**Pneumatic two-jaw parallel gripper, inch pattern**

**Who needs it**
- Integrators who build robot cells for North American machine shops. They load and unload wet machined parts.
- They bolt it to existing adapter plates and keep it running for years with their own fitters.

**What it must do**
- Move both jaws together about a fixed centre, 22.5 mm each, in under 0.25 s.
- Grip from outside or inside with 390 N a jaw at 6 bar.
- Hold 3.9 kg by friction alone, at a coefficient of 0.1 and a safety factor of 2.
- Take fingers that grip up to 100 mm below the housing, in lasting use over the whole supply range.

**Limits**
- With port plugs fitted: 150 x 90 x 70 mm closed, 200 mm long open.
- Mass: 2.2 kg at most.
- Coolant and chips: IP67.
- Air: filtered, dry or oiled, 2 to 8 bar. The cell supplies the 5/2 valve and a holding valve.

**Must fit**
- Robot side: three 1/4-20 UNC screws in line at 25.4 mm pitch; two 3/16 inch dowels, 12.7 mm either side of the middle screw.
- Hose-free air from the plate at (-35, 0) and (18.5, -8) mm from the middle screw, closed by M4 plugs when unused. Two G1/8 hose ports on one long side.
- Fingers: four 1/4-20 UNC screws in a 54 x 30 mm diamond; two 3/16 inch dowels 31.75 mm apart.
- Customers' magnetic switches for T-slots with 5.5 mm mouths, which trip at 2.8 mT, to report open and closed.

**Business**
- 300 a year.
- Upper-middle price: a stopped cell costs more than the gripper, but buyers do compare offers.
- Seals must be replaceable with ordinary workshop tools.
- We have a general machine shop with grinding and assembly, and the usual suppliers of castings, extrusions, mouldings, sheet metal, gears, heat treatment and plating.

**Design reasoning**

The grip force is easy to make. The long finger is harder: it grips 100 mm below the housing, so wherever I put the drive, 390 N becomes a large moment on the jaw. At 8 bar it grows by a third. All this has to slide behind seals that keep coolant out.

**Keeping coolant out of a moving jaw**

The usual guide is a jaw sliding in a T-shaped way. Within 150 mm closed, each jaw could have 75 mm of slideway, with 52 mm still engaged when open. That is stiff enough, but a T-shaped opening has corners, and I can't buy a good seal for it. Round rods take ordinary wipers and lip seals. I choose rods that run right through the housing and, with the jaws closed, into a clearance hole in the opposite jaw. Each rod then has a bush near both ends of the housing, at every point of the stroke.

Each jaw needs two rods, so there are four. One jaw owns an upper rod at one side and a lower rod at the other. Turned half round, the same jaw fits the other end.

For the drive, one cylinder could push one jaw and a rack and pinion could carry half the force to the other. It would need 780 / (0.9 x 0.6) = 1,440 mm² of piston, a 44 mm bore, and the teeth would carry 390 N at every grip. But two upper rods are there anyway. With a 32 mm piston on each 10 mm rod, the area is 726 mm² on both sides, since the rod goes through. That gives 435 N at 6 bar, about 390 N after seal friction, the same for inside and outside gripping. The lower rods become racks, and one pinion between them only keeps the jaws centred.

The length adds up from the cylinder: 22.5 mm of stroke, a 10.5 mm piston, two 5 mm polyurethane dampers and 20.5 mm behind each damper for the cover with its bush and seals. That makes 84 mm. Each cover is a turned piece held by an internal retaining ring, so the bores can go straight through and be honed.

**Where the long finger's moment goes**

The piston rods lie 44 mm above the underside, so the arm is 144 mm: 56 N m a jaw at 6 bar, 75 N m at 8 bar. The rods share it roughly by the fourth power of their diameters. The racks are 14 mm and take four fifths. With the jaws open, the fingers lean about 0.4° at 6 bar; with 10 mm racks it would be about 0.9°.

Both rods are stainless 420, turned, hardened through to 45 HRC and ground. Hardening right through covers running surface, teeth and threads in one treatment, and the steel withstands coolant. At the jaw, the rack rod has an 8.4 mm bore inside 14 mm, and 60 N m gives about 255 MPa. With some 210 MPa from the screw's preload, that is still low against a yield point above 1,000 MPa. The tooth roots and magnet pockets are notches, whose fatigue strength must be worked out before release.

The joint to the jaw is more critical. Each rod stands 7 mm deep in a seat and is pulled in by a screw, M8 for the rack and M6 for the piston rod. The web under the M8 head is 5.5 mm thick, with R1 round the counterbore floor. A plain bore ahead of the rod's thread lets the M8 stretch over 17.5 mm, so that settling costs it less preload. I estimate 21 kN remaining. The end face starts to open at about 21 kN x 2.4 mm = 50 N m. The rack carries 45 N m at 6 bar and 60 N m at 8 bar, so towards 8 bar an edge lifts and the seat walls must help. The M6 joint takes the other fifth, 15 N m at 8 bar, and is still to be calculated.

A flat on each rod end enters a D in the seat. This squares the teeth to the pinion and stops the rod turning with its screw.

**Teeth, pinion and switches**

The pinion has module 1 and 24 teeth, and turns 107° a stroke. If one jaw is blocked at 8 bar, 520 N passes through a rack flank only 7.2 mm wide at the pitch line. Contact stress is 0.418 x √(553 x 206,000 / (7.2 x 4.1)), about 820 MPa. I put the endurance of 45 HRC flanks at about 950 MPa. The pinion is 16MnCr5, hobbed and case hardened. Both racks then push it the same way, 1,040 N in all, so its needle bearing runs on a 6 mm dowel held at both ends, in the housing and in a steel cover below.

The toothed length stops 0.8 mm short of the bushes at either end of travel, so no tooth edge scrapes the PTFE.

Two 6 x 3 mm magnets sit in the front rack, facing two switch slots in the housing, one for open and one for closed. Brass rings keep the steel pocket from short-circuiting them. There is nothing electric on board, and switch leads leave along the slots.

**Air across the block**

To open, air must reach the left end of the front cylinder and the right end of the back one. Each port therefore breaks into the front cylinder and runs on to a lengthwise gallery in the middle of the block. A drilling from the back joins that gallery to the opposite end of the back cylinder. The circuits come closest where the right port's drilling passes 0.9 mm below the upper gallery. Set screws with sealant close the drillings, and the hose-free holes drop in from the mounting face. Where air enters a cylinder, a shallow ramped relief keeps the drilling's edge off the piston seal at assembly.

The housing is 7075 aluminium, milled from bar. An extrusion would bring the bores and slots, but every mouth, port and cross drilling would still be machined, and 300 a year won't repay the die. A casting risks pores between the air circuits. Hard anodising gives the cylinders their wear surface, and they are polished afterwards for the seals. The jaws are milled from the same alloy; pistons and rod covers are turned from it, and the pinion's cover from steel.

**Building and servicing it**

The plugs of the drillings go in first, then rack bushes, greased racks and their wipers. Pistons follow on their rods, then covers and retaining rings, then the jaws. With both jaws closed the racks are in register, so the pinion can now go in from below, and its cover after it. For new piston seals a fitter takes off the jaws with hexagon keys and opens one cover per cylinder with circlip pliers. The pinion stays in place.

**Against the brief**

The model that follows still has the 32 mm cylinders and the weak rack joint. The changes called for below must be in it before I release it.

- Stroke, centred: met, 22.5 mm a jaw.
- Stroke under 0.25 s: to be tested. At 110 mm/s it takes 0.2 s, and the pistons need 2 x 726 x 110 = 160 cm³/s of compressed air. With the 37 mm bores called for below it is 2 x 997 x 110 = 220 cm³/s.
- 390 N a jaw: met at the piston rod, missed at the fingers. With the longest fingers the bushes carry 4.5 times the grip force, so at friction of 0.05 to 0.08 about 390 / (1 + 4.5μ) = 290 to 320 N arrives. The bore must grow to 37 mm: 390 x 1.36 / (0.9 x 0.6) = 982 mm², plus 79 mm² for the rod. That takes about 10 mm more width, so the port plugs must sit flush to stay clear of the 90 mm limit, and cover seats, rings and piston seals must be chosen again. The bush friction is my guess, so the grip must then be measured on 100 mm fingers.
- 3.9 kg with safety 2: missed. It is 2.0 without bush friction, about 1.8 when gripping 20 mm below the housing and 1.5 at 100 mm. A wet part could drop; the larger bore restores 2.0 only if that measurement shows 390 N at the fingers.
- Lasting use of 100 mm fingers: missed above 6 bar, where the rack joint has no reserve. Up to 6 bar it needs an endurance test, watching the seat corner and the screw's first threads. The racks need thicker rods, larger screws and deeper seats to hold at 8 bar, when the larger pistons, about 4 mm higher up, bring 718 N x 148 mm = 106 N m a jaw. Their teeth must be wider too, since 820 x √(718 / 520) = 960 MPa is more than the flanks endure, and the endurance test then runs at 8 bar.
- Size: met by this model, 134 x 80 x 63 mm closed and 179 mm open. Not settled with the changes: with flush plugs the larger bores make it about 86 mm wide and 68 mm high, which leaves 2 mm of height for racks of 16 mm with M10 screws. By stress area these keep 21 x 58 / 36.6 = 33 kN, and 33 kN x 2.9 mm is about 95 N m against the racks' 0.87 x 106 = 92 N m. That is too close, hence the deeper seats, for which 16 mm of closed length is free; this joint must be calculated first.
- Mass: met by this model, about 1.8 kg (housing with covers and fittings 0.8, two jaws with rods 0.97, pinion 0.03). Not settled with the changes: larger cylinders and thicker racks add about 0.30 kg (housing 0.14, racks and screws 0.10, covers 0.04, pistons 0.02), which leaves 0.1 kg for the thicker jaws that deeper seats need. Brass pistons of that size would weigh 0.1 kg more and use it up, which is why the pistons are aluminium. The new model must show the total.
- Air at 2 to 8 bar: to be tested. At 2 bar a piston has only 726 x 0.2 = 145 N to overcome its seals and move the jaw. At 8 bar the cylinder wall, 1.7 mm at its thinnest beside the drillings for the mounting screws, sees 0.8 x 16 / 1.7, about 8 MPa, which is harmless.
- IP67: to be tested. Every moving rod has a wiper, and the pinion's cover has an O-ring. But the racks have no seal behind their wipers: either the wiper's maker confirms it for immersion, or a lip seal must be added.
- Mounting, finger and air connections: met, cut to the given patterns: 1/4-20 at 25.4 mm with dowels at ±12.7 mm; 1/4-20 in a 54 x 30 mm diamond with dowels 31.75 mm apart; air at (-35, 0) and (18.5, -8) mm, and two G1/8 ports in front.
- Switches: to be tested. I expect about 5 mT against the 2.8 mT needed.
- Seal replacement: to be tested. The outer piston seals need only the tools named above. The O-ring inside a piston also takes a pin spanner, and wipers must be prised out and new ones pressed in.
- Cost: not costed. Grinding, honing and four turned covers are where the money goes. The changed model must be costed at 300 a year and compared with rival offers.

One more thin place is my own trade-off: only 1.15 mm of wall remains outside the retaining ring grooves. That is the price of two 32 mm cylinders side by side in a 76 mm housing. At 8 bar a cover pushes on its ring with 0.8 x 726 = 580 N, about 4 MPa even if the wall were this thin all round. The 37 mm bores need other rings, so this wall must then be recalculated.

design.py (build123d, millimetres) builds the pieces and their assembly, and ends with product, the parts list, where each made piece names the folder of its shop programs. Its other words: bodies: what moves as one, the first standing still; joins: how the copies of a body hold; joints: a tree, each at 0 in the pose drawn; flexible: thin and springy; stops: copies that meet at the end of a range; couples: gears, screws, belts and cables; order: each copy with the way it comes from, and how far; show: about six seconds of the product at work; stands: false if it is held, hung or bolted down; mounted: what a wall, door or bench holds; part_of: the larger machine; yearly: how many are made in a year; spec: the ratings, loads, sizes and flows of such a product; drives: what moves each axis; tools: tool points with their payload.

FILE: design.py
"""Pneumatic parallel gripper, size 32, short stroke, inch threads.

Two pistons on through rods drive the jaws; two racks and one pinion keep them centred.
Each jaw owns a diagonal pair of rods. The left half is the right half turned about Z.
"""
import math
from collections import namedtuple

from build123d import *


Thread = namedtuple("Thread", "d pitch drill mouth")
M3 = Thread(3, 0.5, 2.5, 3.6)
M4 = Thread(4, 0.7, 3.3, 5)
M5 = Thread(5, 0.8, 4.2, 5.6)
M6 = Thread(6, 1, 5, 6.6)
M8 = Thread(8, 1.25, 6.8, 8.8)
M12 = Thread(12, 1, 11, 12.4)  # M12 x 1
UNC = Thread(6.35, 1.27, 5.1, 6.9)  # 1/4-20 UNC
G18 = Thread(9.728, 0.907, 8.8, 10.2)  # G1/8, ISO 228
INCH = 25.4
DRILL_POINT = 140
TAP_RUNOUT = 2  # pitches drilled beyond a thread
REAM_STOCK, REAM_RUNOUT = 0.2, 1
LEAD_IN = 0.3
SEAL_LEAD, SEAL_LEAD_ANGLE = 0.6, 30  # on ends that pass a seal
SEAL_ENTRY = 0.5  # widening, each side, of bores that an O-ring is pushed into
PLAY = 0.03  # running and locating fits
PRESS = 0.04  # oversize of wrapped bushes in H7 seats

STROKE = 22.5  # each jaw

# Housing
LENGTH, WIDTH, HEIGHT, EDGE = 84, 76, 63, 2
BORE_Y, BORE_Z = 19, 44
RACK_Y, RACK_Z = 18, 13
MOUTH_D = 34
BORE_D, MOUTH_DEPTH = 32, 6  # honed, and polished to Ra 0.3 after anodising
RING_GROOVE_D, RING_GROOVE_W = 35.7, 1.6  # DIN 472 34 x 1.5, with 3.4 of metal outside it
RACK_BORE_D, RACK_BUSH_L = 16, 8  # the bushes end outside the teeth's travel
RACK_FLANGE_D, RACK_FLANGE_T = 21, 1  # the bush's flange lies between the seat's floor and the wiper
RACK_SEAT_D, RACK_SEAT_DEPTH = 22, 4.5
RACK_WIPER_X = LENGTH / 2 - RACK_SEAT_DEPTH + RACK_FLANGE_T
MOUNT_XS, DOWEL_XS = (-INCH, 0, INCH), (-INCH / 2, INCH / 2)
DOWEL_D, DOWEL_LEAD_IN = 3 / 16 * INCH, 0.2  # 3/16 inch dowels
LABEL_L, LABEL_W, LABEL_Z, LABEL_GAP = 44, 11.5, 47.5, 0.2
MOUNT_DEPTH, DOWEL_DEPTH, LABEL_T = 10, 8, 0.5

# Sensor slots: T-slots, whose lips are cut away toward one end to drop a switch in
SLOTS = ((17, -1), (9.3, 1))  # height, the end without lips
SLOT_MOUTH, SLOT_W, SLOT_DROP_X = 5.5, 6.6, 10
SLOT_DEPTH, SLOT_LIP = 6.5, 1.8

# Air. Opening: left port, front bore's left end, upper gallery, back bore's right end.
# Closing: right port, front bore's right end, lower gallery, back bore's left end.
PORT_X, PORT_Z = 18.5, 28  # ISO 16030 G1/8: fittings seal on the milled face, which is flat over 15 round each port
RELIEF_D, RELIEF_W, RELIEF_ANGLE = 33, 8, 30  # keeps the piston seal off the drillings' edges on its way in
RELIEF_RAMP = (RELIEF_D - BORE_D) / 2 / math.tan(math.radians(RELIEF_ANGLE))
OPEN_GALLERY, CLOSE_GALLERY = (0, 32.5), (7, 25.5)  # y, z
OPEN_FEED_Z, CLOSE_FEED_Z = 30.2, 27
FEEDS = ((-PORT_X, OPEN_GALLERY[0], OPEN_FEED_Z), (PORT_X, CLOSE_GALLERY[0], CLOSE_FEED_Z))  # ends of the drillings from the ports
CROSSINGS = ((PORT_X, *OPEN_GALLERY), (-PORT_X, CLOSE_GALLERY[0], CLOSE_FEED_Z))  # ends of the drillings from the back
DIRECTS = ((-35, 0, OPEN_GALLERY[1]), (PORT_X, -8, 52))  # ends of the hose-free connections in the mounting face
DIRECT_D = 2.8  # passes between the cover seats
PORT_DEPTH, DIRECT_DEPTH, CROSSING_DEPTH = 9, 5.6, 7  # threads of the plugs
GALLERY_DEPTH, GALLERY_PLUG_L = 5.5, 4  # the flush plug tightens in the run-out, short of the hose-free connection
PLUG_SUNK = 0.5  # the set screws in the mounting face and the back
PLUG_HEAD_D, PLUG_HEAD_T, PLUG_L, PLUG_KEY = 14, 3, 8, 5  # DIN 908 G1/8
PLUG_SEAL_BORE, PLUG_SEAL_D, PLUG_SEAL_T = 10.2, 13.4, 1  # DIN 7603 A 10 x 13.5

# Jaws
JAW_T, JAW_W, JAW_H, JAW_EDGE, JAW_GAP = 21.5, 75, 62, 1.8, 3.5
JAW_X, MID_Z = LENGTH / 2 + JAW_GAP + JAW_T, HEIGHT / 2  # middle of the finger face
SUNK, RIM_BREAK = 1, 0.2  # screw heads and free rod ends below the finger face; the rims of their openings
ROD_SEAT_DEPTH, FINGER_DEPTH, FLAG_DEPTH = 7, 12, 6
HEAD_FILLET, SEAT_FILLET = 1, 0.3  # round the rack screw's head and the seats' floors; the web between them carries the finger's moment
SEAT_FLAT_L, SEAT_CORNER_D = 3.5, 3  # the flat at the bottom of each rod seat, and its corner reliefs
FINGER_Y, FINGER_Z, FINGER_DOWEL_Y = 27, 15, 5 / 8 * INCH
FINGER_HOLES = ((-FINGER_Y, 0), (0, FINGER_Z), (FINGER_Y, 0), (0, -FINGER_Z))
FINGER_DOWELS = ((-FINGER_DOWEL_Y, 0), (FINGER_DOWEL_Y, 0))
FLAG_XS, FLAG_Z = (-16.5, -6), -25.5  # threads for a sensor flag

# Rods: diameter, place, screw thread, its close clearance hole and counterbore, passage in the other jaw;
# last, the flat from the axis, the screw's length, and the plain bore ahead of the thread that lets the screw stretch
Rod = namedtuple("Rod", "d y z thread clear counterbore passage flat screw_l free_l")
PISTON_ROD = Rod(10, -BORE_Y, BORE_Z, M6, 6.4, 11, 11, 4.2, 16, 0)
RACK_ROD = Rod(14, RACK_Y, RACK_Z, M8, 8.4, 15, 14.5, 5.5, 30, 12)
ROD_FREE_X, ROD_FIXED_X = SUNK - JAW_X, JAW_X - JAW_T + ROD_SEAT_DEPTH
ROD_L = ROD_FIXED_X - ROD_FREE_X
ROD_THREAD_L = 14.5
ROD_FLAT_L = 4  # squares the rack's teeth to the pinion, and holds each rod against its screw
CENTRE_D, CENTRE_MOUTH, CENTRE_DEPTH, CENTRE_ANGLE = 2, 4.25, 4, 60  # DIN 332 A2
SOCKET_KEY, SOCKET_MOUTH = 6, 7.8  # for an ISO 2936 key
SOCKET_DEPTH, SOCKET_PILOT, SOCKET_PILOT_DEPTH = 6, 6.1, 8

# Piston
PISTON_D, PISTON_W = 31.8, 10.5
PISTON_X = -(STROKE + PISTON_W) / 2  # its outer face with the jaws closed
PISTON_GROOVE_D, PISTON_GROOVE_W, PISTON_SEAL_W = 24, 3.25, 3  # pneumatic Z seal 32 x 24
SPANNER_R, SPANNER_D, SPANNER_DEPTH = 9, 3, 3  # two holes for a pin spanner

# The piston's seat on its rod, from the piston's outer face: thread, O-ring groove, pilot, collar
PISTON_AT = PISTON_X - ROD_FREE_X
PISTON_THREAD_L, INNER_GROOVE_D, INNER_GROOVE_W = 5, 10.1, 2  # O-ring 10 x 1.5
PILOT_D, COLLAR_D, COLLAR_T, COLLAR_SEAT_D = 12.5, 15.5, 1.5, 16
COLLAR_AT = PISTON_W - COLLAR_T
BLEND_L = 1  # cones that lead from the ground rod up to thread and collar

# Rod cover, from its inner end
DAMPER_BORE, DAMPER_D, DAMPER_T, DAMPER_VENT_W, DAMPER_VENT_DEPTH = 18, 28, 5, 3, 1.2
SPIGOT_D, SPIGOT_L, BARB_D, BARB_L = 18.3, 2.5, 19, 1  # the damper is stretched over the barb
NOSE_D, NOSE_END = 28, 5  # leaves the air drillings open
COVER_X = -PISTON_X + DAMPER_T - SPIGOT_L
COVER_D, FLANGE_D, FLANGE_T = 31.9, 33.8, 1  # hard anodising takes up half the play
FLANGE_AT = LENGTH / 2 - MOUTH_DEPTH - COVER_X
BOSS_D, BOSS_L, RING_T = 22, 3, 1.5
COVER_L = FLANGE_AT + FLANGE_T + BOSS_L
RING_X = COVER_X + FLANGE_AT + FLANGE_T
COVER_GROOVE_D, COVER_GROOVE_W, COVER_GROOVE_AT = 28.8, 2.65, 10  # O-ring 28.5 x 2
BUSH_D, BUSH_L = 12, 12  # ISO 3547
LAND_D = 10.3
SEAL_GROOVE_D, SEAL_GROOVE_W, SEAL_GROOVE_AT = 14, 3.15, 13.4
SEAL_L, SEAL_LIP = 2.8, 0.25
WIPER_D, WIPER_T, WIPER_LIP_L, WIPER_GRIP, WIPER_PRESS = 16, 3, 1, 0.3, 0.2

# Rack and pinion: the rods are hardened through to 45 HRC, and the pinion has a case of 60 HRC
MODULE, TEETH, PRESSURE_ANGLE, BACKLASH = 1, 24, 20, 0.06
PITCH_R, TOOTH_PITCH, DEDENDUM = MODULE * TEETH / 2, math.pi * MODULE, 1.25 * MODULE
RACK_GAPS = 12  # 2 of spare travel beyond each damper
RACK_MID = -ROD_FREE_X - STROKE / 2  # the middle tooth, from the free end; it faces the pinion at half stroke
MM_PER_DEGREE = math.radians(PITCH_R)
PINION_W, PINION_BORE = 10, 9.99  # 10 N6
TOOTH_CHAMFER = 0.6  # leads the pinion in between the racks
PINION_Z = RACK_Z - PINION_W / 2
NEEDLE_D, NEEDLE_L = 10.02, 9  # needle bearing HK0609 before it is pressed in
AXLE_D, AXLE_L, AXLE_SEAT_DEPTH, AXLE_PRESS = 6, 20, 5.5, 0.03
WASHER_BORE, WASHER_D, WASHER_T = 6.1, 12, 0.5  # DIN 988
WAVE_BORE, WAVE_D, WAVE_GAP = 6.7, 9.3, 0.45  # wave spring of 0.15 strip, 0.76 high when free
POCKET_D, POCKET_DEPTH = 28, PINION_Z + PINION_W + WASHER_T
LID_D, LID_T, LID_GAP, LID_PLAY, LID_SCREW_X = 45, 3, 0.2, 0.05, 17.5
LID_H, LID_HOLE_DEPTH = PINION_Z - WASHER_T - WAVE_GAP, 3.5
LID_GROOVE_D, LID_GROOVE_W, LID_GROOVE_AT = 25.6, 2, 3.6  # O-ring 25.5 x 1.5
LID_SCREW_L, LID_SCREW_HEAD, LID_SCREW_CLEAR, LID_SINK_D = 10, 6.72, 3.4, 6.9  # ISO 10642 M3
LID_THREAD_DEPTH = 8
JACK_HOLES = ((0, -LID_SCREW_X), (0, LID_SCREW_X))  # M3: the cover's own screws jack it out

# O-rings: bore and cord
PISTON_O_RING, COVER_O_RING, POCKET_O_RING = (10, 1.5), (28.5, 2), (25.5, 1.5)

# Two switch magnets face the slots from the front rack, one north and one south pole out, with the rod as their yoke.
# They give about 5 mT along each slot. The back rack is the same piece; its pockets hold grease.
MAGNET_D, MAGNET_T, HOLDER_D, HOLDER_L, GLUE_GAP = 6, 3, 8, 2.5, 0.1
MAGNET_PITCH, MAGNET_FLOOR, MAGNET_CORNER = 10, 2.8, 0.5  # the pockets; their floor is from the rod's axis
MAGNETS_AT = (RACK_MID - MAGNET_PITCH / 2, RACK_MID + MAGNET_PITCH / 2)

UP = (Align.CENTER, Align.CENTER, Align.MIN)
DOWN = (Align.CENTER, Align.CENTER, Align.MAX)
SEAL_SLOPE = math.tan(math.radians(SEAL_LEAD_ANGLE))
SEAL_LEAD_R = SEAL_LEAD * SEAL_SLOPE


def point_length(d, angle=DRILL_POINT):
    return d / 2 / math.tan(math.radians(angle / 2))


def pilot_depth(thread, depth):
    return depth + TAP_RUNOUT * thread.pitch


def ream_drill(d):
    return round(d - REAM_STOCK, 1)


def flat_width(rod):
    return 2 * math.sqrt((rod.d / 2) ** 2 - rod.flat ** 2)


# Features. Holes go down from the current locations; rings and grooves stand on the Z axis.
def plain_hole(d, depth, lead_in=0):
    Cylinder(d / 2, depth, align=DOWN, mode=Mode.SUBTRACT)
    if lead_in:
        countersink(d + 2 * lead_in, d)


def countersink(mouth, d, angle=90):
    Cone(d / 2, mouth / 2, point_length(mouth - d, angle), align=DOWN, mode=Mode.SUBTRACT)


def drilled_hole(d, depth):
    plain_hole(d, depth)
    with Locations((0, 0, -depth)):
        countersink(d, 0, DRILL_POINT)


def tapped_hole(thread, depth, drilled=None):
    drilled_hole(thread.drill, drilled or pilot_depth(thread, depth))
    plain_hole(thread.d, depth)
    countersink(thread.mouth, thread.d)


def reamed_hole(d, depth, lead_in=LEAD_IN):
    drilled_hole(ream_drill(d), depth + REAM_RUNOUT)
    plain_hole(d, depth, lead_in)


def hex_socket(key, top, depth):
    with BuildSketch(Plane.XY.offset(top), mode=Mode.PRIVATE) as hexagon:
        RegularPolygon(key / 2, 6, major_radius=False)
    extrude(hexagon.sketch, amount=-depth, mode=Mode.SUBTRACT)


def half_section(*corners):
    with BuildSketch(Plane.XZ, mode=Mode.PRIVATE) as section:
        Polygon(*corners, align=None)
    return section.sketch


def ring(inner, outer, length, at=0, mode=Mode.ADD):
    revolve(half_section((inner / 2, at), (outer / 2, at), (outer / 2, at + length), (inner / 2, at + length)), Axis.Z, mode=mode)


def groove(inner, outer, width, at):
    ring(inner, outer, width, at, Mode.SUBTRACT)


def rim(part, d, z):
    """The circular edge of that diameter at that height."""
    return part.edges().filter_by(GeomType.CIRCLE).filter_by(lambda e: abs(e.radius - d / 2) < 1e-4 and abs(e.arc_center.Z - z) < 1e-4)


# Places on the housing's faces, Z pointing out of the metal
def on_top(x, y):
    return Pos(x, y, HEIGHT)


def on_bottom(x, depth=0):
    return Pos(x, 0, depth) * Rot(180, 0, 0)


def on_front(x, z):
    return Pos(x, -WIDTH / 2, z) * Rot(90, 0, 0)


def on_back(x, z):
    return Pos(x, WIDTH / 2, z) * Rot(-90, 0, 0)


def along(x, y, z, side=1):
    return Pos(side * x, y, z) * Rot(0, side * 90, 0)


def both_ends(x, *places):
    return [along(x, y, z, side) for y, z in places for side in (1, -1)]


BORES = ((-BORE_Y, BORE_Z), (BORE_Y, BORE_Z))
RACKS = ((RACK_Y, RACK_Z), (-RACK_Y, RACK_Z))
GALLERIES = (OPEN_GALLERY, CLOSE_GALLERY)


def make_housing():
    with BuildPart() as relief:
        flat, end = RELIEF_W / 2, RELIEF_W / 2 + RELIEF_RAMP
        revolve(half_section((0, -end), (BORE_D / 2, -end), (RELIEF_D / 2, -flat), (RELIEF_D / 2, flat), (BORE_D / 2, end), (0, end)), Axis.Z)

    with BuildPart() as housing:
        with BuildSketch(Plane.YZ) as section:
            with Locations((0, MID_Z)):
                Rectangle(WIDTH, HEIGHT)
            chamfer(section.vertices(), EDGE)
        extrude(amount=LENGTH / 2, both=True)
        chamfer(housing.faces().filter_by(Axis.X).edges(), EDGE)

        # Cylinders, with a seat and a ring groove for each cover
        with Locations(*[along(LENGTH / 2, y, z) for y, z in BORES]):
            plain_hole(BORE_D, LENGTH)
        with Locations(*both_ends(LENGTH / 2, *BORES)):
            plain_hole(MOUTH_D, MOUTH_DEPTH, LEAD_IN)
            with Locations((0, 0, -MOUTH_DEPTH)):
                countersink(BORE_D + 2 * SEAL_ENTRY, BORE_D, 2 * SEAL_LEAD_ANGLE)
        with Locations(*both_ends(RING_X + RING_GROOVE_W, *BORES)):
            plain_hole(RING_GROOVE_D, RING_GROOVE_W)
        with Locations(*both_ends(PORT_X, *BORES)):
            add(relief.part, mode=Mode.SUBTRACT)

        # Rack guides
        with Locations(*[along(LENGTH / 2, y, z) for y, z in RACKS]):
            plain_hole(RACK_BORE_D, LENGTH)
        with Locations(*both_ends(LENGTH / 2, *RACKS)):
            plain_hole(RACK_SEAT_D, RACK_SEAT_DEPTH, LEAD_IN)
            with Locations((0, 0, -RACK_SEAT_DEPTH)):
                countersink(RACK_BORE_D + 2 * LEAD_IN, RACK_BORE_D)

        # Pinion pocket
        with Locations(on_bottom(0)):
            plain_hole(LID_D, LID_T, LEAD_IN)
        with Locations(on_bottom(0, LID_T)):
            plain_hole(POCKET_D, POCKET_DEPTH - LID_T)
            countersink(POCKET_D + 2 * SEAL_ENTRY, POCKET_D, 2 * SEAL_LEAD_ANGLE)
        with Locations(on_bottom(0, POCKET_DEPTH)):
            reamed_hole(AXLE_D - AXLE_PRESS, AXLE_SEAT_DEPTH)
        with Locations(on_bottom(-LID_SCREW_X, LID_T), on_bottom(LID_SCREW_X, LID_T)):
            tapped_hole(M3, LID_THREAD_DEPTH)

        # Mounting face
        with Locations(*[on_top(x, 0) for x in MOUNT_XS]):
            tapped_hole(UNC, MOUNT_DEPTH)
        with Locations(*[on_top(x, 0) for x in DOWEL_XS]):
            reamed_hole(DOWEL_D, DOWEL_DEPTH, DOWEL_LEAD_IN)
        for x, y, z in DIRECTS:
            with Locations(on_top(x, y)):
                tapped_hole(M4, DIRECT_DEPTH)
                drilled_hole(DIRECT_D, HEIGHT - z)

        # Ports
        with Locations(on_front(-PORT_X, PORT_Z), on_front(PORT_X, PORT_Z)):
            plain_hole(G18.drill, pilot_depth(G18, PORT_DEPTH))
            plain_hole(G18.d, PORT_DEPTH)
            countersink(G18.mouth, G18.d)

        # Galleries and cross drillings
        with Locations(*both_ends(LENGTH / 2, *GALLERIES)):
            tapped_hole(M6, GALLERY_DEPTH, LENGTH / 2)
        for x, y, z in FEEDS:
            with Locations(on_front(x, z)):
                drilled_hole(M5.drill, WIDTH / 2 + y)
        for x, y, z in CROSSINGS:
            with Locations(on_back(x, z)):
                tapped_hole(M5, CROSSING_DEPTH, WIDTH / 2 - y)

        # Sensor slots
        for z, side in SLOTS:
            with Locations(on_front(0, z)):
                Box(LENGTH, SLOT_MOUTH, SLOT_DEPTH, align=DOWN, mode=Mode.SUBTRACT)
                with Locations((0, 0, -SLOT_LIP)):
                    Box(LENGTH, SLOT_W, SLOT_DEPTH - SLOT_LIP, align=DOWN, mode=Mode.SUBTRACT)
            with BuildSketch(on_front(side * LENGTH / 2, z)):
                SlotCenterToCenter(LENGTH - 2 * SLOT_DROP_X, SLOT_W)
            extrude(amount=-SLOT_LIP, mode=Mode.SUBTRACT)

        # Recess for the name plate
        with BuildSketch(on_front(0, LABEL_Z)):
            SlotOverall(LABEL_L, LABEL_W)
        extrude(amount=-LABEL_T, mode=Mode.SUBTRACT)
    return housing.part


def seat_pockets(rod):
    """The D for a rod's flat and the relief along that flat, down from Z = 0, each with a fillet round its floor."""
    with BuildSketch() as dee:
        Circle(rod.d / 2)
        with Locations((0, rod.flat)):
            Rectangle(rod.d, rod.d, align=(Align.CENTER, Align.MIN), mode=Mode.SUBTRACT)
    with BuildSketch() as relief:
        with Locations((0, rod.flat - SEAT_CORNER_D / 2)):
            SlotCenterToCenter(flat_width(rod), SEAT_CORNER_D)
    pockets = []
    for outline in (dee, relief):
        with BuildPart() as pocket:
            extrude(outline.sketch, amount=-ROD_SEAT_DEPTH)
            fillet(pocket.edges().group_by(Axis.Z)[0], SEAT_FILLET)
        pockets.append(pocket.part)
    return pockets


def make_jaw():
    """The origin is the middle of the finger face, which looks along +X."""
    pockets = {rod: seat_pockets(rod) for rod in (PISTON_ROD, RACK_ROD)}
    with BuildPart() as jaw:
        with BuildSketch(Plane.YZ) as face:
            Rectangle(JAW_W, JAW_H)
            chamfer(face.vertices(), JAW_EDGE)
        extrude(amount=-JAW_T)
        for plane, across in ((Plane.XY, JAW_W), (Plane.XZ, JAW_H)):
            with BuildSketch(plane) as outline:
                Rectangle(JAW_T, across, align=(Align.MAX, Align.CENTER))
                chamfer(outline.vertices(), JAW_EDGE)
            extrude(amount=JAW_W, both=True, mode=Mode.INTERSECT)

        for rod in (PISTON_ROD, RACK_ROD):
            with Locations(along(0, rod.y, rod.z - MID_Z)):
                plain_hole(rod.clear, JAW_T)
                plain_hole(rod.counterbore, rod.thread.d + SUNK, RIM_BREAK)
            with Locations(along(JAW_T, -rod.y, rod.z - MID_Z, -1)):
                plain_hole(rod.passage, JAW_T, LEAD_IN)
            with Locations(along(0, -rod.y, rod.z - MID_Z)):
                countersink(rod.passage + 2 * RIM_BREAK, rod.passage)

            # Rod seat: a round pilot, then a D for the rod's flat
            with Locations(along(JAW_T, rod.y, rod.z - MID_Z, -1)):
                plain_hole(rod.d, ROD_SEAT_DEPTH - SEAT_FLAT_L, LEAD_IN)
                add(pockets[rod], mode=Mode.SUBTRACT)
        under_head = jaw.faces().filter_by(Axis.X).filter_by(lambda f: abs(f.center().X + RACK_ROD.thread.d + SUNK) < 1e-4)[0]
        fillet(under_head.outer_wire().edges(), HEAD_FILLET)

        with Locations(*[along(0, y, z) for y, z in FINGER_HOLES]):
            tapped_hole(UNC, FINGER_DEPTH)
        with Locations(*[along(0, y, z) for y, z in FINGER_DOWELS]):
            reamed_hole(DOWEL_D, DOWEL_DEPTH)
        with Locations(*[Pos(x, -JAW_W / 2, FLAG_Z) * Rot(90, 0, 0) for x in FLAG_XS]):
            tapped_hole(M3, FLAG_DEPTH)
    return jaw.part


def rod_blank(rod):
    """A ground rod from its free end at Z = 0. The jaw's end is tapped, and has a flat on +Y with ramps for the seals to pass."""
    r, flat = (rod.d - PLAY) / 2, rod.flat - PLAY
    revolve(half_section((0, 0), (r - SEAL_LEAD_R, 0), (r, SEAL_LEAD), (r, ROD_L - SEAL_LEAD), (r - SEAL_LEAD_R, ROD_L), (0, ROD_L)), Axis.Z)
    with Locations((0, 0, ROD_L)):
        tapped_hole(rod.thread, rod.free_l + ROD_THREAD_L)
        if rod.free_l:
            drilled_hole(rod.clear, rod.free_l)
    with BuildSketch(Plane.YZ, mode=Mode.PRIVATE) as cut:
        with Locations((flat, ROD_L)):
            Polygon((-SEAL_LEAD_R, 0), (0, -SEAL_LEAD), (0, -ROD_FLAT_L), (r, -ROD_FLAT_L - r / SEAL_SLOPE), (r, 0), align=None)
    extrude(cut.sketch, amount=r, both=True, mode=Mode.SUBTRACT)


def make_piston_rod():
    r = (PISTON_ROD.d - PLAY) / 2
    start, end = PISTON_AT - BLEND_L, PISTON_AT + PISTON_W
    groove_at = PISTON_AT + PISTON_THREAD_L
    with BuildPart() as rod:
        rod_blank(PISTON_ROD)
        with Locations(Rot(180, 0, 0)):
            drilled_hole(CENTRE_D, CENTRE_DEPTH)
            countersink(CENTRE_MOUTH, CENTRE_D, CENTRE_ANGLE)
        revolve(half_section((r, start), (M12.d / 2, start + (M12.d / 2 - r) / SEAL_SLOPE), (M12.d / 2, groove_at), (r, groove_at)), Axis.Z)
        ring(2 * r, PILOT_D - PLAY, COLLAR_AT - PISTON_THREAD_L, groove_at)
        ring(2 * r, COLLAR_D, COLLAR_T, PISTON_AT + COLLAR_AT)
        revolve(half_section((r, end), (r + BLEND_L * SEAL_SLOPE, end), (r, end + BLEND_L)), Axis.Z)
        groove(INNER_GROOVE_D, PILOT_D, INNER_GROOVE_W, groove_at)
    return rod.part


def make_rack_rod():
    """The teeth look along -Y."""
    slope = math.tan(math.radians(PRESSURE_ANGLE))
    half_gap, pitch_line = TOOTH_PITCH / 4 + BACKLASH / 2, PITCH_R - RACK_Y
    root, tip = half_gap - DEDENDUM * slope, half_gap + MODULE * slope
    with BuildPart() as rod:
        rod_blank(RACK_ROD)
        with Locations(Rot(180, 0, 0)):
            drilled_hole(SOCKET_PILOT, SOCKET_PILOT_DEPTH)
            countersink(SOCKET_MOUTH, SOCKET_PILOT, CENTRE_ANGLE)
        hex_socket(SOCKET_KEY, SOCKET_DEPTH, SOCKET_DEPTH)  # a key turns the rack until its flat enters the jaw
        with BuildSketch(Plane.YZ):
            with Locations((pitch_line, RACK_MID)):
                with GridLocations(0, TOOTH_PITCH, 1, RACK_GAPS):
                    Polygon((-MODULE, -tip), (DEDENDUM, -root), (DEDENDUM, root), (-MODULE, tip), align=None)
        extrude(amount=RACK_ROD.d / 2, both=True, mode=Mode.SUBTRACT)
        with Locations(*[Pos(0, RACK_ROD.d / 2, at) * Rot(-90, 0, 0) for at in MAGNETS_AT]):
            plain_hole(HOLDER_D, RACK_ROD.d / 2 - MAGNET_FLOOR)
        fillet(rod.faces().filter_by(Axis.Y).filter_by(lambda f: abs(f.center().Y - MAGNET_FLOOR) < 1e-4).edges(), MAGNET_CORNER)
    return rod.part


def make_piston():
    """Screwed against the rod's collar, which lies flush in the face at Z = PISTON_W."""
    with BuildPart() as piston:
        ring(M12.d, PISTON_D, PISTON_W)
        chamfer(rim(piston, PISTON_D, 0) + rim(piston, PISTON_D, PISTON_W), LEAD_IN)
        groove(PISTON_GROOVE_D, PISTON_D, PISTON_GROOVE_W, (PISTON_W - PISTON_GROOVE_W) / 2)
        with Locations((0, 0, PISTON_W)):
            plain_hole(COLLAR_SEAT_D, COLLAR_T, LEAD_IN)
        with Locations((0, 0, COLLAR_AT)):
            plain_hole(PILOT_D, COLLAR_AT - PISTON_THREAD_L)
            countersink(PILOT_D + 2 * SEAL_LEAD_R, PILOT_D, 2 * SEAL_LEAD_ANGLE)
        with Locations(Rot(180, 0, 0)):
            countersink(M12.mouth, M12.d)
            with PolarLocations(SPANNER_R, 2):
                drilled_hole(SPANNER_D, SPANNER_DEPTH)
    return piston.part


def make_rod_cover():
    with BuildPart() as cover:
        revolve(half_section(
            (LAND_D / 2, 0), (BARB_D / 2, 0), (BARB_D / 2, SPIGOT_L), (NOSE_D / 2, SPIGOT_L), (NOSE_D / 2, NOSE_END),
            (COVER_D / 2 - SEAL_LEAD_R, NOSE_END), (COVER_D / 2, NOSE_END + SEAL_LEAD), (COVER_D / 2, FLANGE_AT),
            (FLANGE_D / 2, FLANGE_AT), (FLANGE_D / 2, FLANGE_AT + FLANGE_T), (BOSS_D / 2, FLANGE_AT + FLANGE_T),
            (BOSS_D / 2, COVER_L), (LAND_D / 2, COVER_L)), Axis.Z)
        chamfer(rim(cover, BARB_D, 0) + rim(cover, BOSS_D, COVER_L), LEAD_IN)
        groove(SPIGOT_D, NOSE_D, SPIGOT_L - BARB_L, BARB_L)
        groove(COVER_GROOVE_D, COVER_D, COVER_GROOVE_W, COVER_GROOVE_AT)
        groove(LAND_D, SEAL_GROOVE_D, SEAL_GROOVE_W, SEAL_GROOVE_AT)
        with Locations(Rot(180, 0, 0)):
            plain_hole(BUSH_D, BUSH_L, LEAD_IN)
        with Locations((0, 0, COVER_L)):
            plain_hole(WIPER_D, WIPER_T, LEAD_IN)
    return cover.part


def flank_point(radius, side):
    """A point on the involute of the tooth that lies on +X."""
    pressure = math.radians(PRESSURE_ANGLE)
    roll = math.acos(min(1, PITCH_R * math.cos(pressure) / radius))
    angle = (TOOTH_PITCH / 2 - BACKLASH) / (2 * PITCH_R) + math.tan(pressure) - pressure - math.tan(roll) + roll
    return radius * math.cos(angle), side * radius * math.sin(angle)


def make_pinion():
    root_r, base_r, tip_r = PITCH_R - DEDENDUM, PITCH_R * math.cos(math.radians(PRESSURE_ANGLE)), PITCH_R + MODULE
    radii = [base_r + (tip_r - base_r) * (k / 5) ** 2 for k in range(6)]
    with BuildSketch() as tooth:
        with BuildLine():
            for side in (-1, 1):
                Line((0, 0), flank_point(base_r, side))
                Spline(*[flank_point(r, side) for r in radii])
            ThreePointArc(flank_point(tip_r, -1), (tip_r, 0), flank_point(tip_r, 1))
        make_face()
    with BuildPart() as pinion:
        with BuildSketch():
            Circle(root_r)
            with PolarLocations(0, TEETH, start_angle=180 / TEETH):
                add(tooth.sketch)
        extrude(amount=PINION_W)
        for z, inward in ((0, 1), (PINION_W, -1)):
            revolve(half_section((tip_r - TOOTH_CHAMFER, z), (tip_r + TOOTH_CHAMFER, z), (tip_r + TOOTH_CHAMFER, z + inward * 2 * TOOTH_CHAMFER)), Axis.Z, mode=Mode.SUBTRACT)
        Hole(PINION_BORE / 2)
        chamfer(rim(pinion, PINION_BORE, 0) + rim(pinion, PINION_BORE, PINION_W), LEAD_IN)
    return pinion.part


def make_pinion_cover():
    with BuildPart() as cover:
        Cylinder((LID_D - LID_GAP) / 2, LID_T, align=UP)
        Cylinder((POCKET_D - LID_PLAY) / 2, LID_H, align=UP)
        chamfer(rim(cover, LID_D - LID_GAP, 0) + rim(cover, LID_D - LID_GAP, LID_T) + rim(cover, POCKET_D - LID_PLAY, LID_H), LEAD_IN)
        groove(LID_GROOVE_D, POCKET_D, LID_GROOVE_W, LID_GROOVE_AT)
        with Locations((0, 0, LID_H)):
            reamed_hole(AXLE_D + PLAY, LID_HOLE_DEPTH)
        with Locations(on_bottom(-LID_SCREW_X), on_bottom(LID_SCREW_X)):
            plain_hole(LID_SCREW_CLEAR, LID_T)
            countersink(LID_SINK_D, LID_SCREW_CLEAR)
        with Locations(*[Pos(x, y, 0) * Rot(180, 0, 0) for x, y in JACK_HOLES]):
            plain_hole(M3.d, LID_T)
            countersink(M3.mouth, M3.d)
    return cover.part


def make_magnet_holder():
    """A brass ring that keeps the pocket's steel wall off the magnet."""
    with BuildPart() as holder:
        ring(MAGNET_D + GLUE_GAP, HOLDER_D - GLUE_GAP, HOLDER_L)
        chamfer(rim(holder, HOLDER_D - GLUE_GAP, 0), MAGNET_CORNER)
    return holder.part


def make_name_plate():
    with BuildPart() as plate:
        with BuildSketch():
            SlotOverall(LABEL_L - 2 * LABEL_GAP, LABEL_W - 2 * LABEL_GAP)
        extrude(amount=LABEL_T)
    return plate.part


# Bought parts
def make_rod_bush():
    with BuildPart() as bush:
        ring(PISTON_ROD.d, BUSH_D + PRESS, BUSH_L)
        chamfer(bush.edges().filter_by(GeomType.CIRCLE), LEAD_IN)
    return bush.part


def make_rack_bush():
    with BuildPart() as bush:
        ring(RACK_ROD.d, RACK_BORE_D + PRESS, RACK_BUSH_L)
        ring(RACK_ROD.d, RACK_FLANGE_D, RACK_FLANGE_T, RACK_BUSH_L - RACK_FLANGE_T)
        chamfer(rim(bush, RACK_BORE_D + PRESS, 0) + rim(bush, RACK_ROD.d, 0) + rim(bush, RACK_ROD.d, RACK_BUSH_L), LEAD_IN)
    return bush.part


def make_needle_bearing():
    with BuildPart() as bearing:
        ring(AXLE_D + PLAY, NEEDLE_D, NEEDLE_L)
        chamfer(bearing.edges().filter_by(GeomType.CIRCLE), LEAD_IN)
    return bearing.part


def make_axle():
    with BuildPart() as axle:
        Cylinder(AXLE_D / 2, AXLE_L, align=UP)
        chamfer(axle.edges().filter_by(GeomType.CIRCLE), LEAD_IN)
    return axle.part


def make_washer(bore, outside, thickness):
    with BuildPart() as washer:
        ring(bore, outside, thickness)
    return washer.part


def make_magnet():
    with BuildPart() as magnet:
        Cylinder(MAGNET_D / 2, MAGNET_T, align=UP)
    return magnet.part


def make_o_ring(bore, cord):
    with BuildPart() as o_ring:
        Torus((bore + cord) / 2, cord / 2)
    return o_ring.part


def make_piston_seal():
    """Two round beads, as moulded, on a slanting web that springs."""
    bead, web = 0.9, 0.6
    inner, outer, side = PISTON_GROOVE_D / 2 - SEAL_LIP + bead, BORE_D / 2 + SEAL_LIP - bead, PISTON_SEAL_W / 2
    with BuildPart() as seal:
        with BuildSketch(Plane.XZ):
            Polygon((inner, -side), (inner + 2 * web, -side), (outer, side - web), (outer, side), (outer - 2 * web, side), (inner, web - side), align=None)
            with Locations((inner, 0), (outer, 0)):
                Circle(bead)
        revolve(axis=Axis.Z)
    return seal.part


def make_rod_seal():
    """A U-cup with its lips, as moulded, toward the air at Z = 0."""
    inner, outer, lip = PISTON_ROD.d / 2, SEAL_GROOVE_D / 2, 0.8
    with BuildPart() as seal:
        revolve(half_section(
            (inner - SEAL_LIP, 0), (inner - SEAL_LIP + lip, 0), ((inner + outer) / 2, SEAL_L / 2),
            (outer + SEAL_LIP - lip, 0), (outer + SEAL_LIP, 0), (outer, SEAL_L), (inner, SEAL_L)), Axis.Z)
    return seal.part


def make_wiper(rod_d, seat_d, tip):
    inner, outer, lip = rod_d / 2 - WIPER_GRIP, (seat_d + WIPER_PRESS) / 2, 0.6
    with BuildPart() as wiper:
        revolve(half_section(
            (inner + lip, 0), (outer - LEAD_IN, 0), (outer, LEAD_IN), (outer, WIPER_T), (outer - WIPER_LIP_L, WIPER_T),
            ((inner + outer) / 2, tip - WIPER_LIP_L), (inner + lip, tip), (inner, tip), (inner, tip - lip)), Axis.Z)
    return wiper.part


def make_damper():
    """The piston lands on Z = 0; the notch lets air in behind it."""
    with BuildPart() as damper:
        ring(DAMPER_BORE, DAMPER_D, DAMPER_T)
        Box(DAMPER_D, DAMPER_VENT_W, DAMPER_VENT_DEPTH, align=UP, mode=Mode.SUBTRACT)
    return damper.part


def make_retaining_ring():
    """DIN 472 34 x 1.5, as it sits in its groove."""
    outer, back, taper, lug, eye, gap_angle = RING_GROOVE_D / 2, 3.3, 0.7, 5.2, 2.5, 26
    lug_r = outer - lug / 2 - LEAD_IN
    with BuildPart() as clip:
        with BuildSketch():
            Circle(outer)
            with Locations((taper, 0)):
                Circle(outer - back + taper, mode=Mode.SUBTRACT)
            Polygon((0, 0), *[(outer, side * outer * math.tan(math.radians(gap_angle))) for side in (-1, 1)], align=None, mode=Mode.SUBTRACT)
            with PolarLocations(lug_r, 2, -gap_angle, 2 * gap_angle, endpoint=True):
                Circle(lug / 2)
                Circle(eye / 2, mode=Mode.SUBTRACT)
        extrude(amount=RING_T)
    return clip.part


def make_cap_screw(thread, length, head_d, key):
    """ISO 4762."""
    with BuildPart() as screw:
        Cylinder(head_d / 2, thread.d, align=UP)
        Cylinder(thread.d / 2, length, align=DOWN)
        chamfer(rim(screw, head_d, thread.d) + rim(screw, thread.d, -length), thread.pitch / 2)
        hex_socket(key, thread.d, 0.55 * thread.d)
        with Locations((0, 0, thread.d)):
            countersink(1.2 * key, 0, 120)
    return screw.part


def make_cover_screw():
    """ISO 10642 M3."""
    with BuildPart() as screw:
        Cone(M3.d / 2, LID_SCREW_HEAD / 2, (LID_SCREW_HEAD - M3.d) / 2, align=DOWN)
        Cylinder(M3.d / 2, LID_SCREW_L, align=DOWN)
        chamfer(rim(screw, M3.d, -LID_SCREW_L), LEAD_IN)
        hex_socket(2, 0, 1.3)
    return screw.part


def make_set_screw(thread, length):
    """ISO 4026."""
    with BuildPart() as screw:
        Cylinder(thread.d / 2, length, align=DOWN)
        chamfer(rim(screw, thread.d, -length), 0.6 * thread.pitch)
        chamfer(rim(screw, thread.d, 0), LEAD_IN)
        hex_socket(thread.d / 2, 0, 0.4 * length)
    return screw.part


def make_port_plug():
    with BuildPart() as plug:
        Cylinder(PLUG_HEAD_D / 2, PLUG_HEAD_T, align=UP)
        Cylinder(G18.d / 2, PLUG_L, align=DOWN)
        chamfer(rim(plug, PLUG_HEAD_D, PLUG_HEAD_T), LEAD_IN)
        chamfer(rim(plug, G18.d, -PLUG_L), 0.6 * G18.pitch)
        hex_socket(PLUG_KEY, PLUG_HEAD_T, PLUG_KEY)
        with Locations((0, 0, PLUG_HEAD_T)):
            countersink(1.2 * PLUG_KEY, 0, 120)
    return plug.part


if __name__ == "__main__":
    housing, jaw, name_plate = make_housing(), make_jaw(), make_name_plate()
    piston_rod, rack_rod, piston, rod_cover = make_piston_rod(), make_rack_rod(), make_piston(), make_rod_cover()
    pinion, pinion_cover, magnet_holder, magnet = make_pinion(), make_pinion_cover(), make_magnet_holder(), make_magnet()
    rod_bush, rack_bush = make_rod_bush(), make_rack_bush()
    rod_seal, damper = make_rod_seal(), make_damper()
    rod_wiper, rack_wiper = make_wiper(PISTON_ROD.d, WIPER_D, WIPER_T + WIPER_LIP_L), make_wiper(RACK_ROD.d, RACK_SEAT_D, WIPER_T)
    piston_seal, piston_o_ring = make_piston_seal(), make_o_ring(*PISTON_O_RING)
    cover_o_ring, pocket_o_ring = make_o_ring(*COVER_O_RING), make_o_ring(*POCKET_O_RING)
    retaining_ring = make_retaining_ring()
    piston_rod_screw, rack_screw = make_cap_screw(M6, PISTON_ROD.screw_l, 10, 5), make_cap_screw(M8, RACK_ROD.screw_l, 13, 6)
    cover_screw = make_cover_screw()
    direct_plug, crossing_plug, gallery_plug = make_set_screw(M4, M4.d), make_set_screw(M5, M5.d), make_set_screw(M6, GALLERY_PLUG_L)
    port_plug, plug_washer = make_port_plug(), make_washer(PLUG_SEAL_BORE, PLUG_SEAL_D, PLUG_SEAL_T)
    axle, needle_bearing = make_axle(), make_needle_bearing()
    thrust_washer = make_washer(WASHER_BORE, WASHER_D, WASHER_T)
    wave_washer = make_washer(WAVE_BORE, WAVE_D, WAVE_GAP)

    halves = (Rot(0, 0, 0), Rot(0, 0, 180))  # right jaw, left jaw
    sunk = Pos(0, 0, -PLUG_SUNK)
    magnet_seats = [halves[1] * Pos(ROD_FREE_X + at, RACK_Y + MAGNET_FLOOR, RACK_Z) * Rot(-90, 0, 0) for at in MAGNETS_AT]

    def on_rods(rod, x):
        return [half * along(x, rod.y, rod.z) for half in halves]

    def on_covers(at):
        return both_ends(COVER_X + at, *BORES)

    assembly = Compound(children=[
        Location() * housing,  # Housing-1
        *[half * Pos(JAW_X, 0, MID_Z) * jaw for half in halves],  # Jaw
        *[place * piston_rod for place in on_rods(PISTON_ROD, ROD_FREE_X)],  # Piston rod
        *[place * rack_rod for place in on_rods(RACK_ROD, ROD_FREE_X)],  # Rack rod
        *[place * piston_rod_screw for place in on_rods(PISTON_ROD, JAW_X - SUNK - M6.d)],  # Piston rod screw
        *[place * rack_screw for place in on_rods(RACK_ROD, JAW_X - SUNK - M8.d)],  # Rack screw
        *[place * piston for place in on_rods(PISTON_ROD, PISTON_X)],  # Piston
        *[place * piston_seal for place in on_rods(PISTON_ROD, -STROKE / 2)],  # Piston seal
        *[place * piston_o_ring for place in on_rods(PISTON_ROD, PISTON_X + PISTON_THREAD_L + INNER_GROOVE_W / 2)],  # Piston O-ring
        *[place * magnet_holder for place in magnet_seats],  # Magnet holder
        *[place * magnet for place in magnet_seats],  # Magnet
        *[place * rod_cover for place in on_covers(0)],  # Rod cover
        *[place * rod_bush for place in on_covers(0)],  # Rod bush
        *[place * rod_seal for place in on_covers(SEAL_GROOVE_AT + SEAL_GROOVE_W - SEAL_L)],  # Rod seal
        *[place * rod_wiper for place in on_covers(COVER_L - WIPER_T)],  # Rod wiper
        *[place * cover_o_ring for place in on_covers(COVER_GROOVE_AT + COVER_GROOVE_W / 2)],  # Cover O-ring
        *[place * damper for place in on_covers(SPIGOT_L - DAMPER_T)],  # Damper
        *[place * retaining_ring for place in both_ends(RING_X, *BORES)],  # Retaining ring
        *[place * rack_bush for place in both_ends(RACK_WIPER_X - RACK_BUSH_L, *RACKS)],  # Rack bush
        *[place * rack_wiper for place in both_ends(RACK_WIPER_X, *RACKS)],  # Rack wiper
        Pos(0, 0, PINION_Z) * Rot(0, 0, STROKE / 2 / MM_PER_DEGREE) * pinion,  # Pinion-1
        Pos(0, 0, RACK_Z - NEEDLE_L / 2) * needle_bearing,  # Needle bearing-1
        Pos(0, 0, POCKET_DEPTH + AXLE_SEAT_DEPTH - AXLE_L) * axle,  # Pinion axle-1
        Pos(0, 0, PINION_Z + PINION_W) * thrust_washer,  # Thrust washer-1
        Pos(0, 0, PINION_Z - WASHER_T) * thrust_washer,  # Thrust washer-2
        Pos(0, 0, LID_H) * wave_washer,  # Wave washer-1
        Location() * pinion_cover,  # Pinion cover-1
        Pos(0, 0, LID_GROOVE_AT + LID_GROOVE_W / 2) * pocket_o_ring,  # Pocket O-ring-1
        *[on_bottom(x, (LID_SINK_D - LID_SCREW_HEAD) / 2) * cover_screw for x in (-LID_SCREW_X, LID_SCREW_X)],  # Cover screw
        *[on_top(x, y) * sunk * direct_plug for x, y, _ in DIRECTS],  # Direct plug
        *[on_back(x, z) * sunk * crossing_plug for x, _, z in CROSSINGS],  # Crossing plug
        *[place * gallery_plug for place in both_ends(LENGTH / 2, *GALLERIES)],  # Gallery plug
        *[on_front(x, PORT_Z) * plug_washer for x in (-PORT_X, PORT_X)],  # Plug washer
        *[on_front(x, PORT_Z) * Pos(0, 0, PLUG_SEAL_T) * Rot(0, 0, turn) * port_plug for x, turn in ((-PORT_X, 0), (PORT_X, 30))],  # Port plug
        on_front(0, LABEL_Z) * Pos(0, 0, -LABEL_T) * name_plate,  # Name plate-1
    ])


def copies(piece, *numbers):
    return [f"{piece}-{n}" for n in numbers]


def put(names, way, travel):
    return {"put": names, "from": way, "travel": travel}


def jaw_body(n):
    return [f"{piece}-{n}" for piece in ("Jaw", "Piston rod", "Rack rod", "Piston rod screw", "Rack screw", "Piston", "Piston seal", "Piston O-ring")]


def piston_steps(n, jaw_end, free_end):
    return [{"group": f"piston {n}", "steps": [
        {"put": copies("Piston rod", n)},
        put(copies("Piston O-ring", n), free_end, 65),
        put(copies("Piston", n), free_end, 70),  # 6 N m, with the rod held by its flat
        put(copies("Piston seal", n), free_end, 65)]},
        put([f"@piston {n}"], jaw_end, 115)]


def cover_steps(n, outside, inside):
    return [{"group": f"cover {n}", "steps": [
        {"put": copies("Rod cover", n)},
        put(copies("Rod bush", n), inside, 20),
        put(copies("Rod seal", n), outside, 15),
        put(copies("Rod wiper", n), outside, 10),
        put(copies("Cover O-ring", n), inside, 20),
        put(copies("Damper", n), inside, 10)]},
        put([f"@cover {n}"], outside, 60),
        put(copies("Retaining ring", n), outside, 40)]


RIGHT, LEFT, FRONT, BACK, ABOVE, BELOW = [1, 0, 0], [-1, 0, 0], [0, -1, 0], [0, 1, 0], [0, 0, 1], [0, 0, -1]
OLIVE = "#9a8d5e anodised aluminium"
NITRILE = {"material": "rubber NBR", "finish": "black rubber"}
BAR, MOST_BAR, EFFICIENCY = 6, 8, 0.9
NEWTONS_PER_BAR = EFFICIENCY * 0.1 * math.pi / 4 * (BORE_D ** 2 - PISTON_ROD.d ** 2)  # one piston, either way
JAW_FORCE, JAW_PEAK = round(BAR * NEWTONS_PER_BAR, -1), round(MOST_BAR * NEWTONS_PER_BAR, -1)
FINGER_REACH = 100  # the longest fingers grip so far below the housing

product = {
    "name": "Pneumatic parallel gripper inch",
    "yearly": 300,
    "pieces": {
        "Housing": {"folder": "housing", "material": "aluminium 7075-T6", "finish": OLIVE},
        "Jaw": {"folder": "jaw", "material": "aluminium 7075-T6", "finish": OLIVE},
        "Piston rod": {"folder": "piston_rod", "material": "stainless steel 420", "finish": "stainless steel",
                       "threads": [{"male": True, "d": M12.d, "pitch": M12.pitch, "from": [0, 0, PISTON_AT], "to": [0, 0, PISTON_AT + PISTON_THREAD_L]}]},
        "Rack rod": {"folder": "rack_rod", "material": "stainless steel 420", "finish": "stainless steel"},
        "Piston": {"folder": "piston", "material": "aluminium 7075-T6", "finish": OLIVE,
                   "threads": [{"male": False, "d": M12.d, "pitch": M12.pitch, "from": [0, 0, 0], "to": [0, 0, PISTON_THREAD_L]}]},
        "Rod cover": {"folder": "rod_cover", "material": "aluminium 7075-T6", "finish": OLIVE},
        "Pinion": {"folder": "pinion", "material": "case-hardening steel 16MnCr5", "finish": "steel"},
        "Pinion cover": {"folder": "pinion_cover", "material": "free-cutting steel 11SMnPb30", "finish": "zinc steel"},
        "Magnet holder": {"folder": "magnet_holder", "material": "brass C360", "finish": "brass"},
        "Name plate": {"folder": "name_plate", "material": "aluminium 5052-H32", "finish": "#233c96 anodised aluminium"},
        "Piston rod screw": {"bought": "ISO4762 M6x16", "finish": "zinc steel"},  # class 10.9, zinc flake, 12 N m
        "Rack screw": {"bought": "ISO4762 M8x30", "finish": "zinc steel"},  # class 10.9, zinc flake, 32 N m
        "Cover screw": {"bought": "ISO10642 M3x10", "finish": "stainless steel"},
        "Direct plug": {"bought": "ISO4026 M4x4", "finish": "zinc steel"},
        "Crossing plug": {"bought": "ISO4026 M5x5", "finish": "zinc steel"},
        "Gallery plug": {"bought": "ISO4026 M6x4", "finish": "zinc steel"},
        "Port plug": {"bought": "screw plug DIN 908 G1/8", "material": "steel", "finish": "zinc steel", "grams": 7,
                      "threads": [{"male": True, "d": G18.d, "pitch": G18.pitch, "from": [0, 0, 0], "to": [0, 0, -PLUG_L]}]},
        "Plug washer": {"bought": "sealing washer DIN 7603 A 10 x 13.5 x 1", "material": "aluminium", "finish": "aluminium"},
        "Piston seal": {"bought": "pneumatic double-acting Z-profile piston seal 32 x 24 x 3", **NITRILE},
        "Piston O-ring": {"bought": "ORING 10x1.5", **NITRILE},
        "Cover O-ring": {"bought": "ORING 28.5x2", **NITRILE},
        "Pocket O-ring": {"bought": "ORING 25.5x1.5", **NITRILE},
        "Rod seal": {"bought": "pneumatic U-cup lip seal 10 x 14 x 2.8", **NITRILE},
        # The wipers have a steel case round the rubber, and the bushes a steel back behind the PTFE
        "Rod wiper": {"bought": "press-in lip wiper 10 x 16 x 3/4", **NITRILE},
        "Rack wiper": {"bought": "press-in lip wiper 14 x 22 x 3", **NITRILE},
        "Damper": {"bought": "polyurethane cylinder bumper 18 x 28 x 5", "material": "TPU", "finish": "#c9a13a plastic"},
        "Rod bush": {"bought": "steel-backed PTFE bush ISO 3547 10 x 12 x 12", "material": "PTFE", "finish": "bronze", "grams": 3},
        "Rack bush": {"bought": "steel-backed PTFE flanged bush 14 x 16 x 8, flange 21 x 1", "material": "PTFE", "finish": "bronze", "grams": 3.7},
        "Retaining ring": {"bought": "internal circlip DIN 472 34 x 1.5", "material": "stainless spring steel 301", "finish": "stainless steel", "flexible": True},
        "Needle bearing": {"bought": "drawn-cup needle bearing HK0609", "material": "steel", "finish": "steel", "grams": 2.5},
        "Pinion axle": {"bought": "hardened and ground dowel pin 6 x 20, h6, 60 HRC", "material": "bearing steel 100Cr6", "finish": "steel"},
        "Thrust washer": {"bought": "shim washer DIN 988 6 x 12 x 0.5", "material": "steel", "finish": "steel"},
        "Wave washer": {"bought": "wave spring washer 6.7 x 9.3 x 0.15, 0.76 high", "material": "spring steel", "finish": "blackened steel", "grams": 0.04},
        "Magnet": {"bought": "MAGNET 6x3"},  # NdFeB N42
    },
    "bodies": {"housing": ["Housing-1"], "right jaw": jaw_body(1), "left jaw": jaw_body(2) + copies("Magnet holder", 1, 2) + copies("Magnet", 1, 2),
               "pinion": ["Pinion-1", "Needle bearing-1"]},
    "joins": [
        *[[f"{piece}-{n}", f"Rod cover-{n}", "press"] for piece in ("Rod bush", "Rod wiper", "Damper") for n in (1, 2, 3, 4)],
        *[[f"{piece}-{n}", "Housing-1", "press"] for piece in ("Rack bush", "Rack wiper") for n in (1, 2, 3, 4)],
        *[[f"Magnet holder-{n}", other, "glue"] for n in (1, 2) for other in ("Rack rod-2", f"Magnet-{n}")],
        ["Needle bearing-1", "Pinion-1", "press"],
        ["Pinion axle-1", "Housing-1", "press"],
        ["Name plate-1", "Housing-1", "glue"],
    ],
    "joints": [
        {"name": "right jaw", "type": "slide", "on": "housing", "moves": "right jaw", "at": [0, RACK_Y, RACK_Z], "axis": RIGHT, "range": [0, STROKE]},
        {"name": "pinion", "type": "hinge", "on": "housing", "moves": "pinion", "at": [0, 0, RACK_Z], "axis": BELOW},
        {"name": "left jaw", "type": "slide", "on": "housing", "moves": "left jaw", "at": [0, -RACK_Y, RACK_Z], "axis": LEFT, "range": [0, STROKE]},
    ],
    "couples": [
        {"follows": "pinion", "drive": "right jaw", "ratio": 1 / MM_PER_DEGREE, "between": ["Pinion-1", "Rack rod-1"]},
        {"follows": "left jaw", "drive": "pinion", "ratio": MM_PER_DEGREE, "between": ["Rack rod-2", "Pinion-1"]},
    ],
    "stops": [
        {"joint": "right jaw", "at": 0, "between": ["Piston-1", "Damper-2"]},
        {"joint": "right jaw", "at": STROKE, "between": ["Piston-1", "Damper-1"]},
        {"joint": "left jaw", "at": 0, "between": ["Piston-2", "Damper-3"]},
        {"joint": "left jaw", "at": STROKE, "between": ["Piston-2", "Damper-4"]},
    ],
    # Supply: filtered air, dry or oiled, at 2 to 8 bar from a 5/2 valve outside; there is nothing electric on board.
    # It is plugged as delivered: hose fittings replace the port plugs, or the adapter plate feeds the direct connections.
    # A holding valve outside keeps the grip if the air fails; the robot's cell guards the closing jaws.
    "drives": [{"joint": "right jaw", "by": ["Housing-1", "Piston-1"], "rated": 2 * JAW_FORCE, "peak": 2 * JAW_PEAK, "speed": 110, "brake": False}],
    "tools": [{"on": "Jaw-1", "at": [JAW_X, 0, MID_Z], "payload_kg": 3.9}],  # the work hangs between fingers on both jaws
    # Cylinders, seals, rods, bushes, teeth and needle bearing go in with NLGI 2 lithium grease.
    "order": [
        {"put": ["Housing-1"]},
        put(copies("Gallery plug", 1, 3), RIGHT, 15),
        put(copies("Gallery plug", 2, 4), LEFT, 15),
        put(copies("Crossing plug", 1, 2), BACK, 15),
        put(copies("Direct plug", 1, 2), ABOVE, 15),
        put(copies("Rack bush", 1, 3), RIGHT, 25),
        put(copies("Rack bush", 2, 4), LEFT, 25),
        put(["Rack rod-1"], RIGHT, 115),
        {"group": "front rack", "steps": [{"put": ["Rack rod-2"]}, put(copies("Magnet holder", 1, 2), FRONT, 10), put(copies("Magnet", 1, 2), FRONT, 10)]},
        put(["@front rack"], LEFT, 115),
        put(copies("Rack wiper", 1, 3), RIGHT, 35),
        put(copies("Rack wiper", 2, 4), LEFT, 35),
        *piston_steps(1, RIGHT, LEFT),
        *cover_steps(1, RIGHT, LEFT),
        *cover_steps(2, LEFT, RIGHT),
        *piston_steps(2, LEFT, RIGHT),
        *cover_steps(3, RIGHT, LEFT),
        *cover_steps(4, LEFT, RIGHT),
        put(["Jaw-1"], RIGHT, 30),
        put(["Piston rod screw-1", "Rack screw-1"], RIGHT, 40),
        put(["Jaw-2"], LEFT, 30),
        put(["Piston rod screw-2", "Rack screw-2"], LEFT, 40),
        put(["Pinion axle-1"], BELOW, 30),
        put(["Thrust washer-1"], BELOW, 30),
        {"group": "pinion", "steps": [{"put": ["Pinion-1"]}, put(["Needle bearing-1"], ABOVE, 15)]},
        put(["@pinion"], BELOW, 30),
        put(["Thrust washer-2"], BELOW, 20),
        put(["Wave washer-1"], BELOW, 20),
        {"group": "pinion cover", "steps": [{"put": ["Pinion cover-1"]}, put(["Pocket O-ring-1"], ABOVE, 10)]},
        put(["@pinion cover"], BELOW, 20),
        put(copies("Cover screw", 1, 2), BELOW, 20),
        put(copies("Plug washer", 1, 2), FRONT, 10),
        put(copies("Port plug", 1, 2), FRONT, 15),
        put(["Name plate-1"], FRONT, 10),
    ],
    "show": [
        {"move": {"right jaw": STROKE}, "seconds": 1.2},
        {"move": {"right jaw": STROKE / 3}, "seconds": 1},
        {"move": {"right jaw": STROKE / 3}, "seconds": 1},
        {"move": {"right jaw": STROKE}, "seconds": 1},
        {"move": {"right jaw": 0}, "seconds": 1.5},
    ],
    "stands": False,
    "mounted": ["Housing-1"],
    "part_of": "industrial robot",
    "spec": {
        "grams": 1800,
        "size": [2 * JAW_X, WIDTH + PLUG_SEAL_T + PLUG_HEAD_T, HEIGHT],
        "ip": 67,
        "mates": [["Housing-1", "G1/8"], ["Housing-1", "1/4-20"], ["Jaw-1", "1/4-20"], ["Jaw-2", "1/4-20"]],
        "work": [{"drive": "right jaw", "by": "fluid", "out": "left jaw", "travel": STROKE, "newtons": JAW_FORCE, "rated": 2 * JAW_FORCE}],
        "loads": [
            {"in": "Housing-1", "bar": MOST_BAR},
            {"on": "Jaw-1", "newtons": JAW_PEAK, "way": RIGHT, "at": [JAW_X, 0, -FINGER_REACH]},
            {"on": "Jaw-2", "newtons": JAW_PEAK, "way": LEFT, "at": [-JAW_X, 0, -FINGER_REACH]},
        ],
        "flows": [
            {"of": "air", "bar": BAR, "bore": 2.5, "in": [side * PORT_X, PORT_DEPTH - WIDTH / 2, PORT_Z],
             "out": [-side * PORT_X, BORE_Y, BORE_Z - (BORE_D + DAMPER_D) / 4]} for side in (-1, 1)
        ],
    },
}
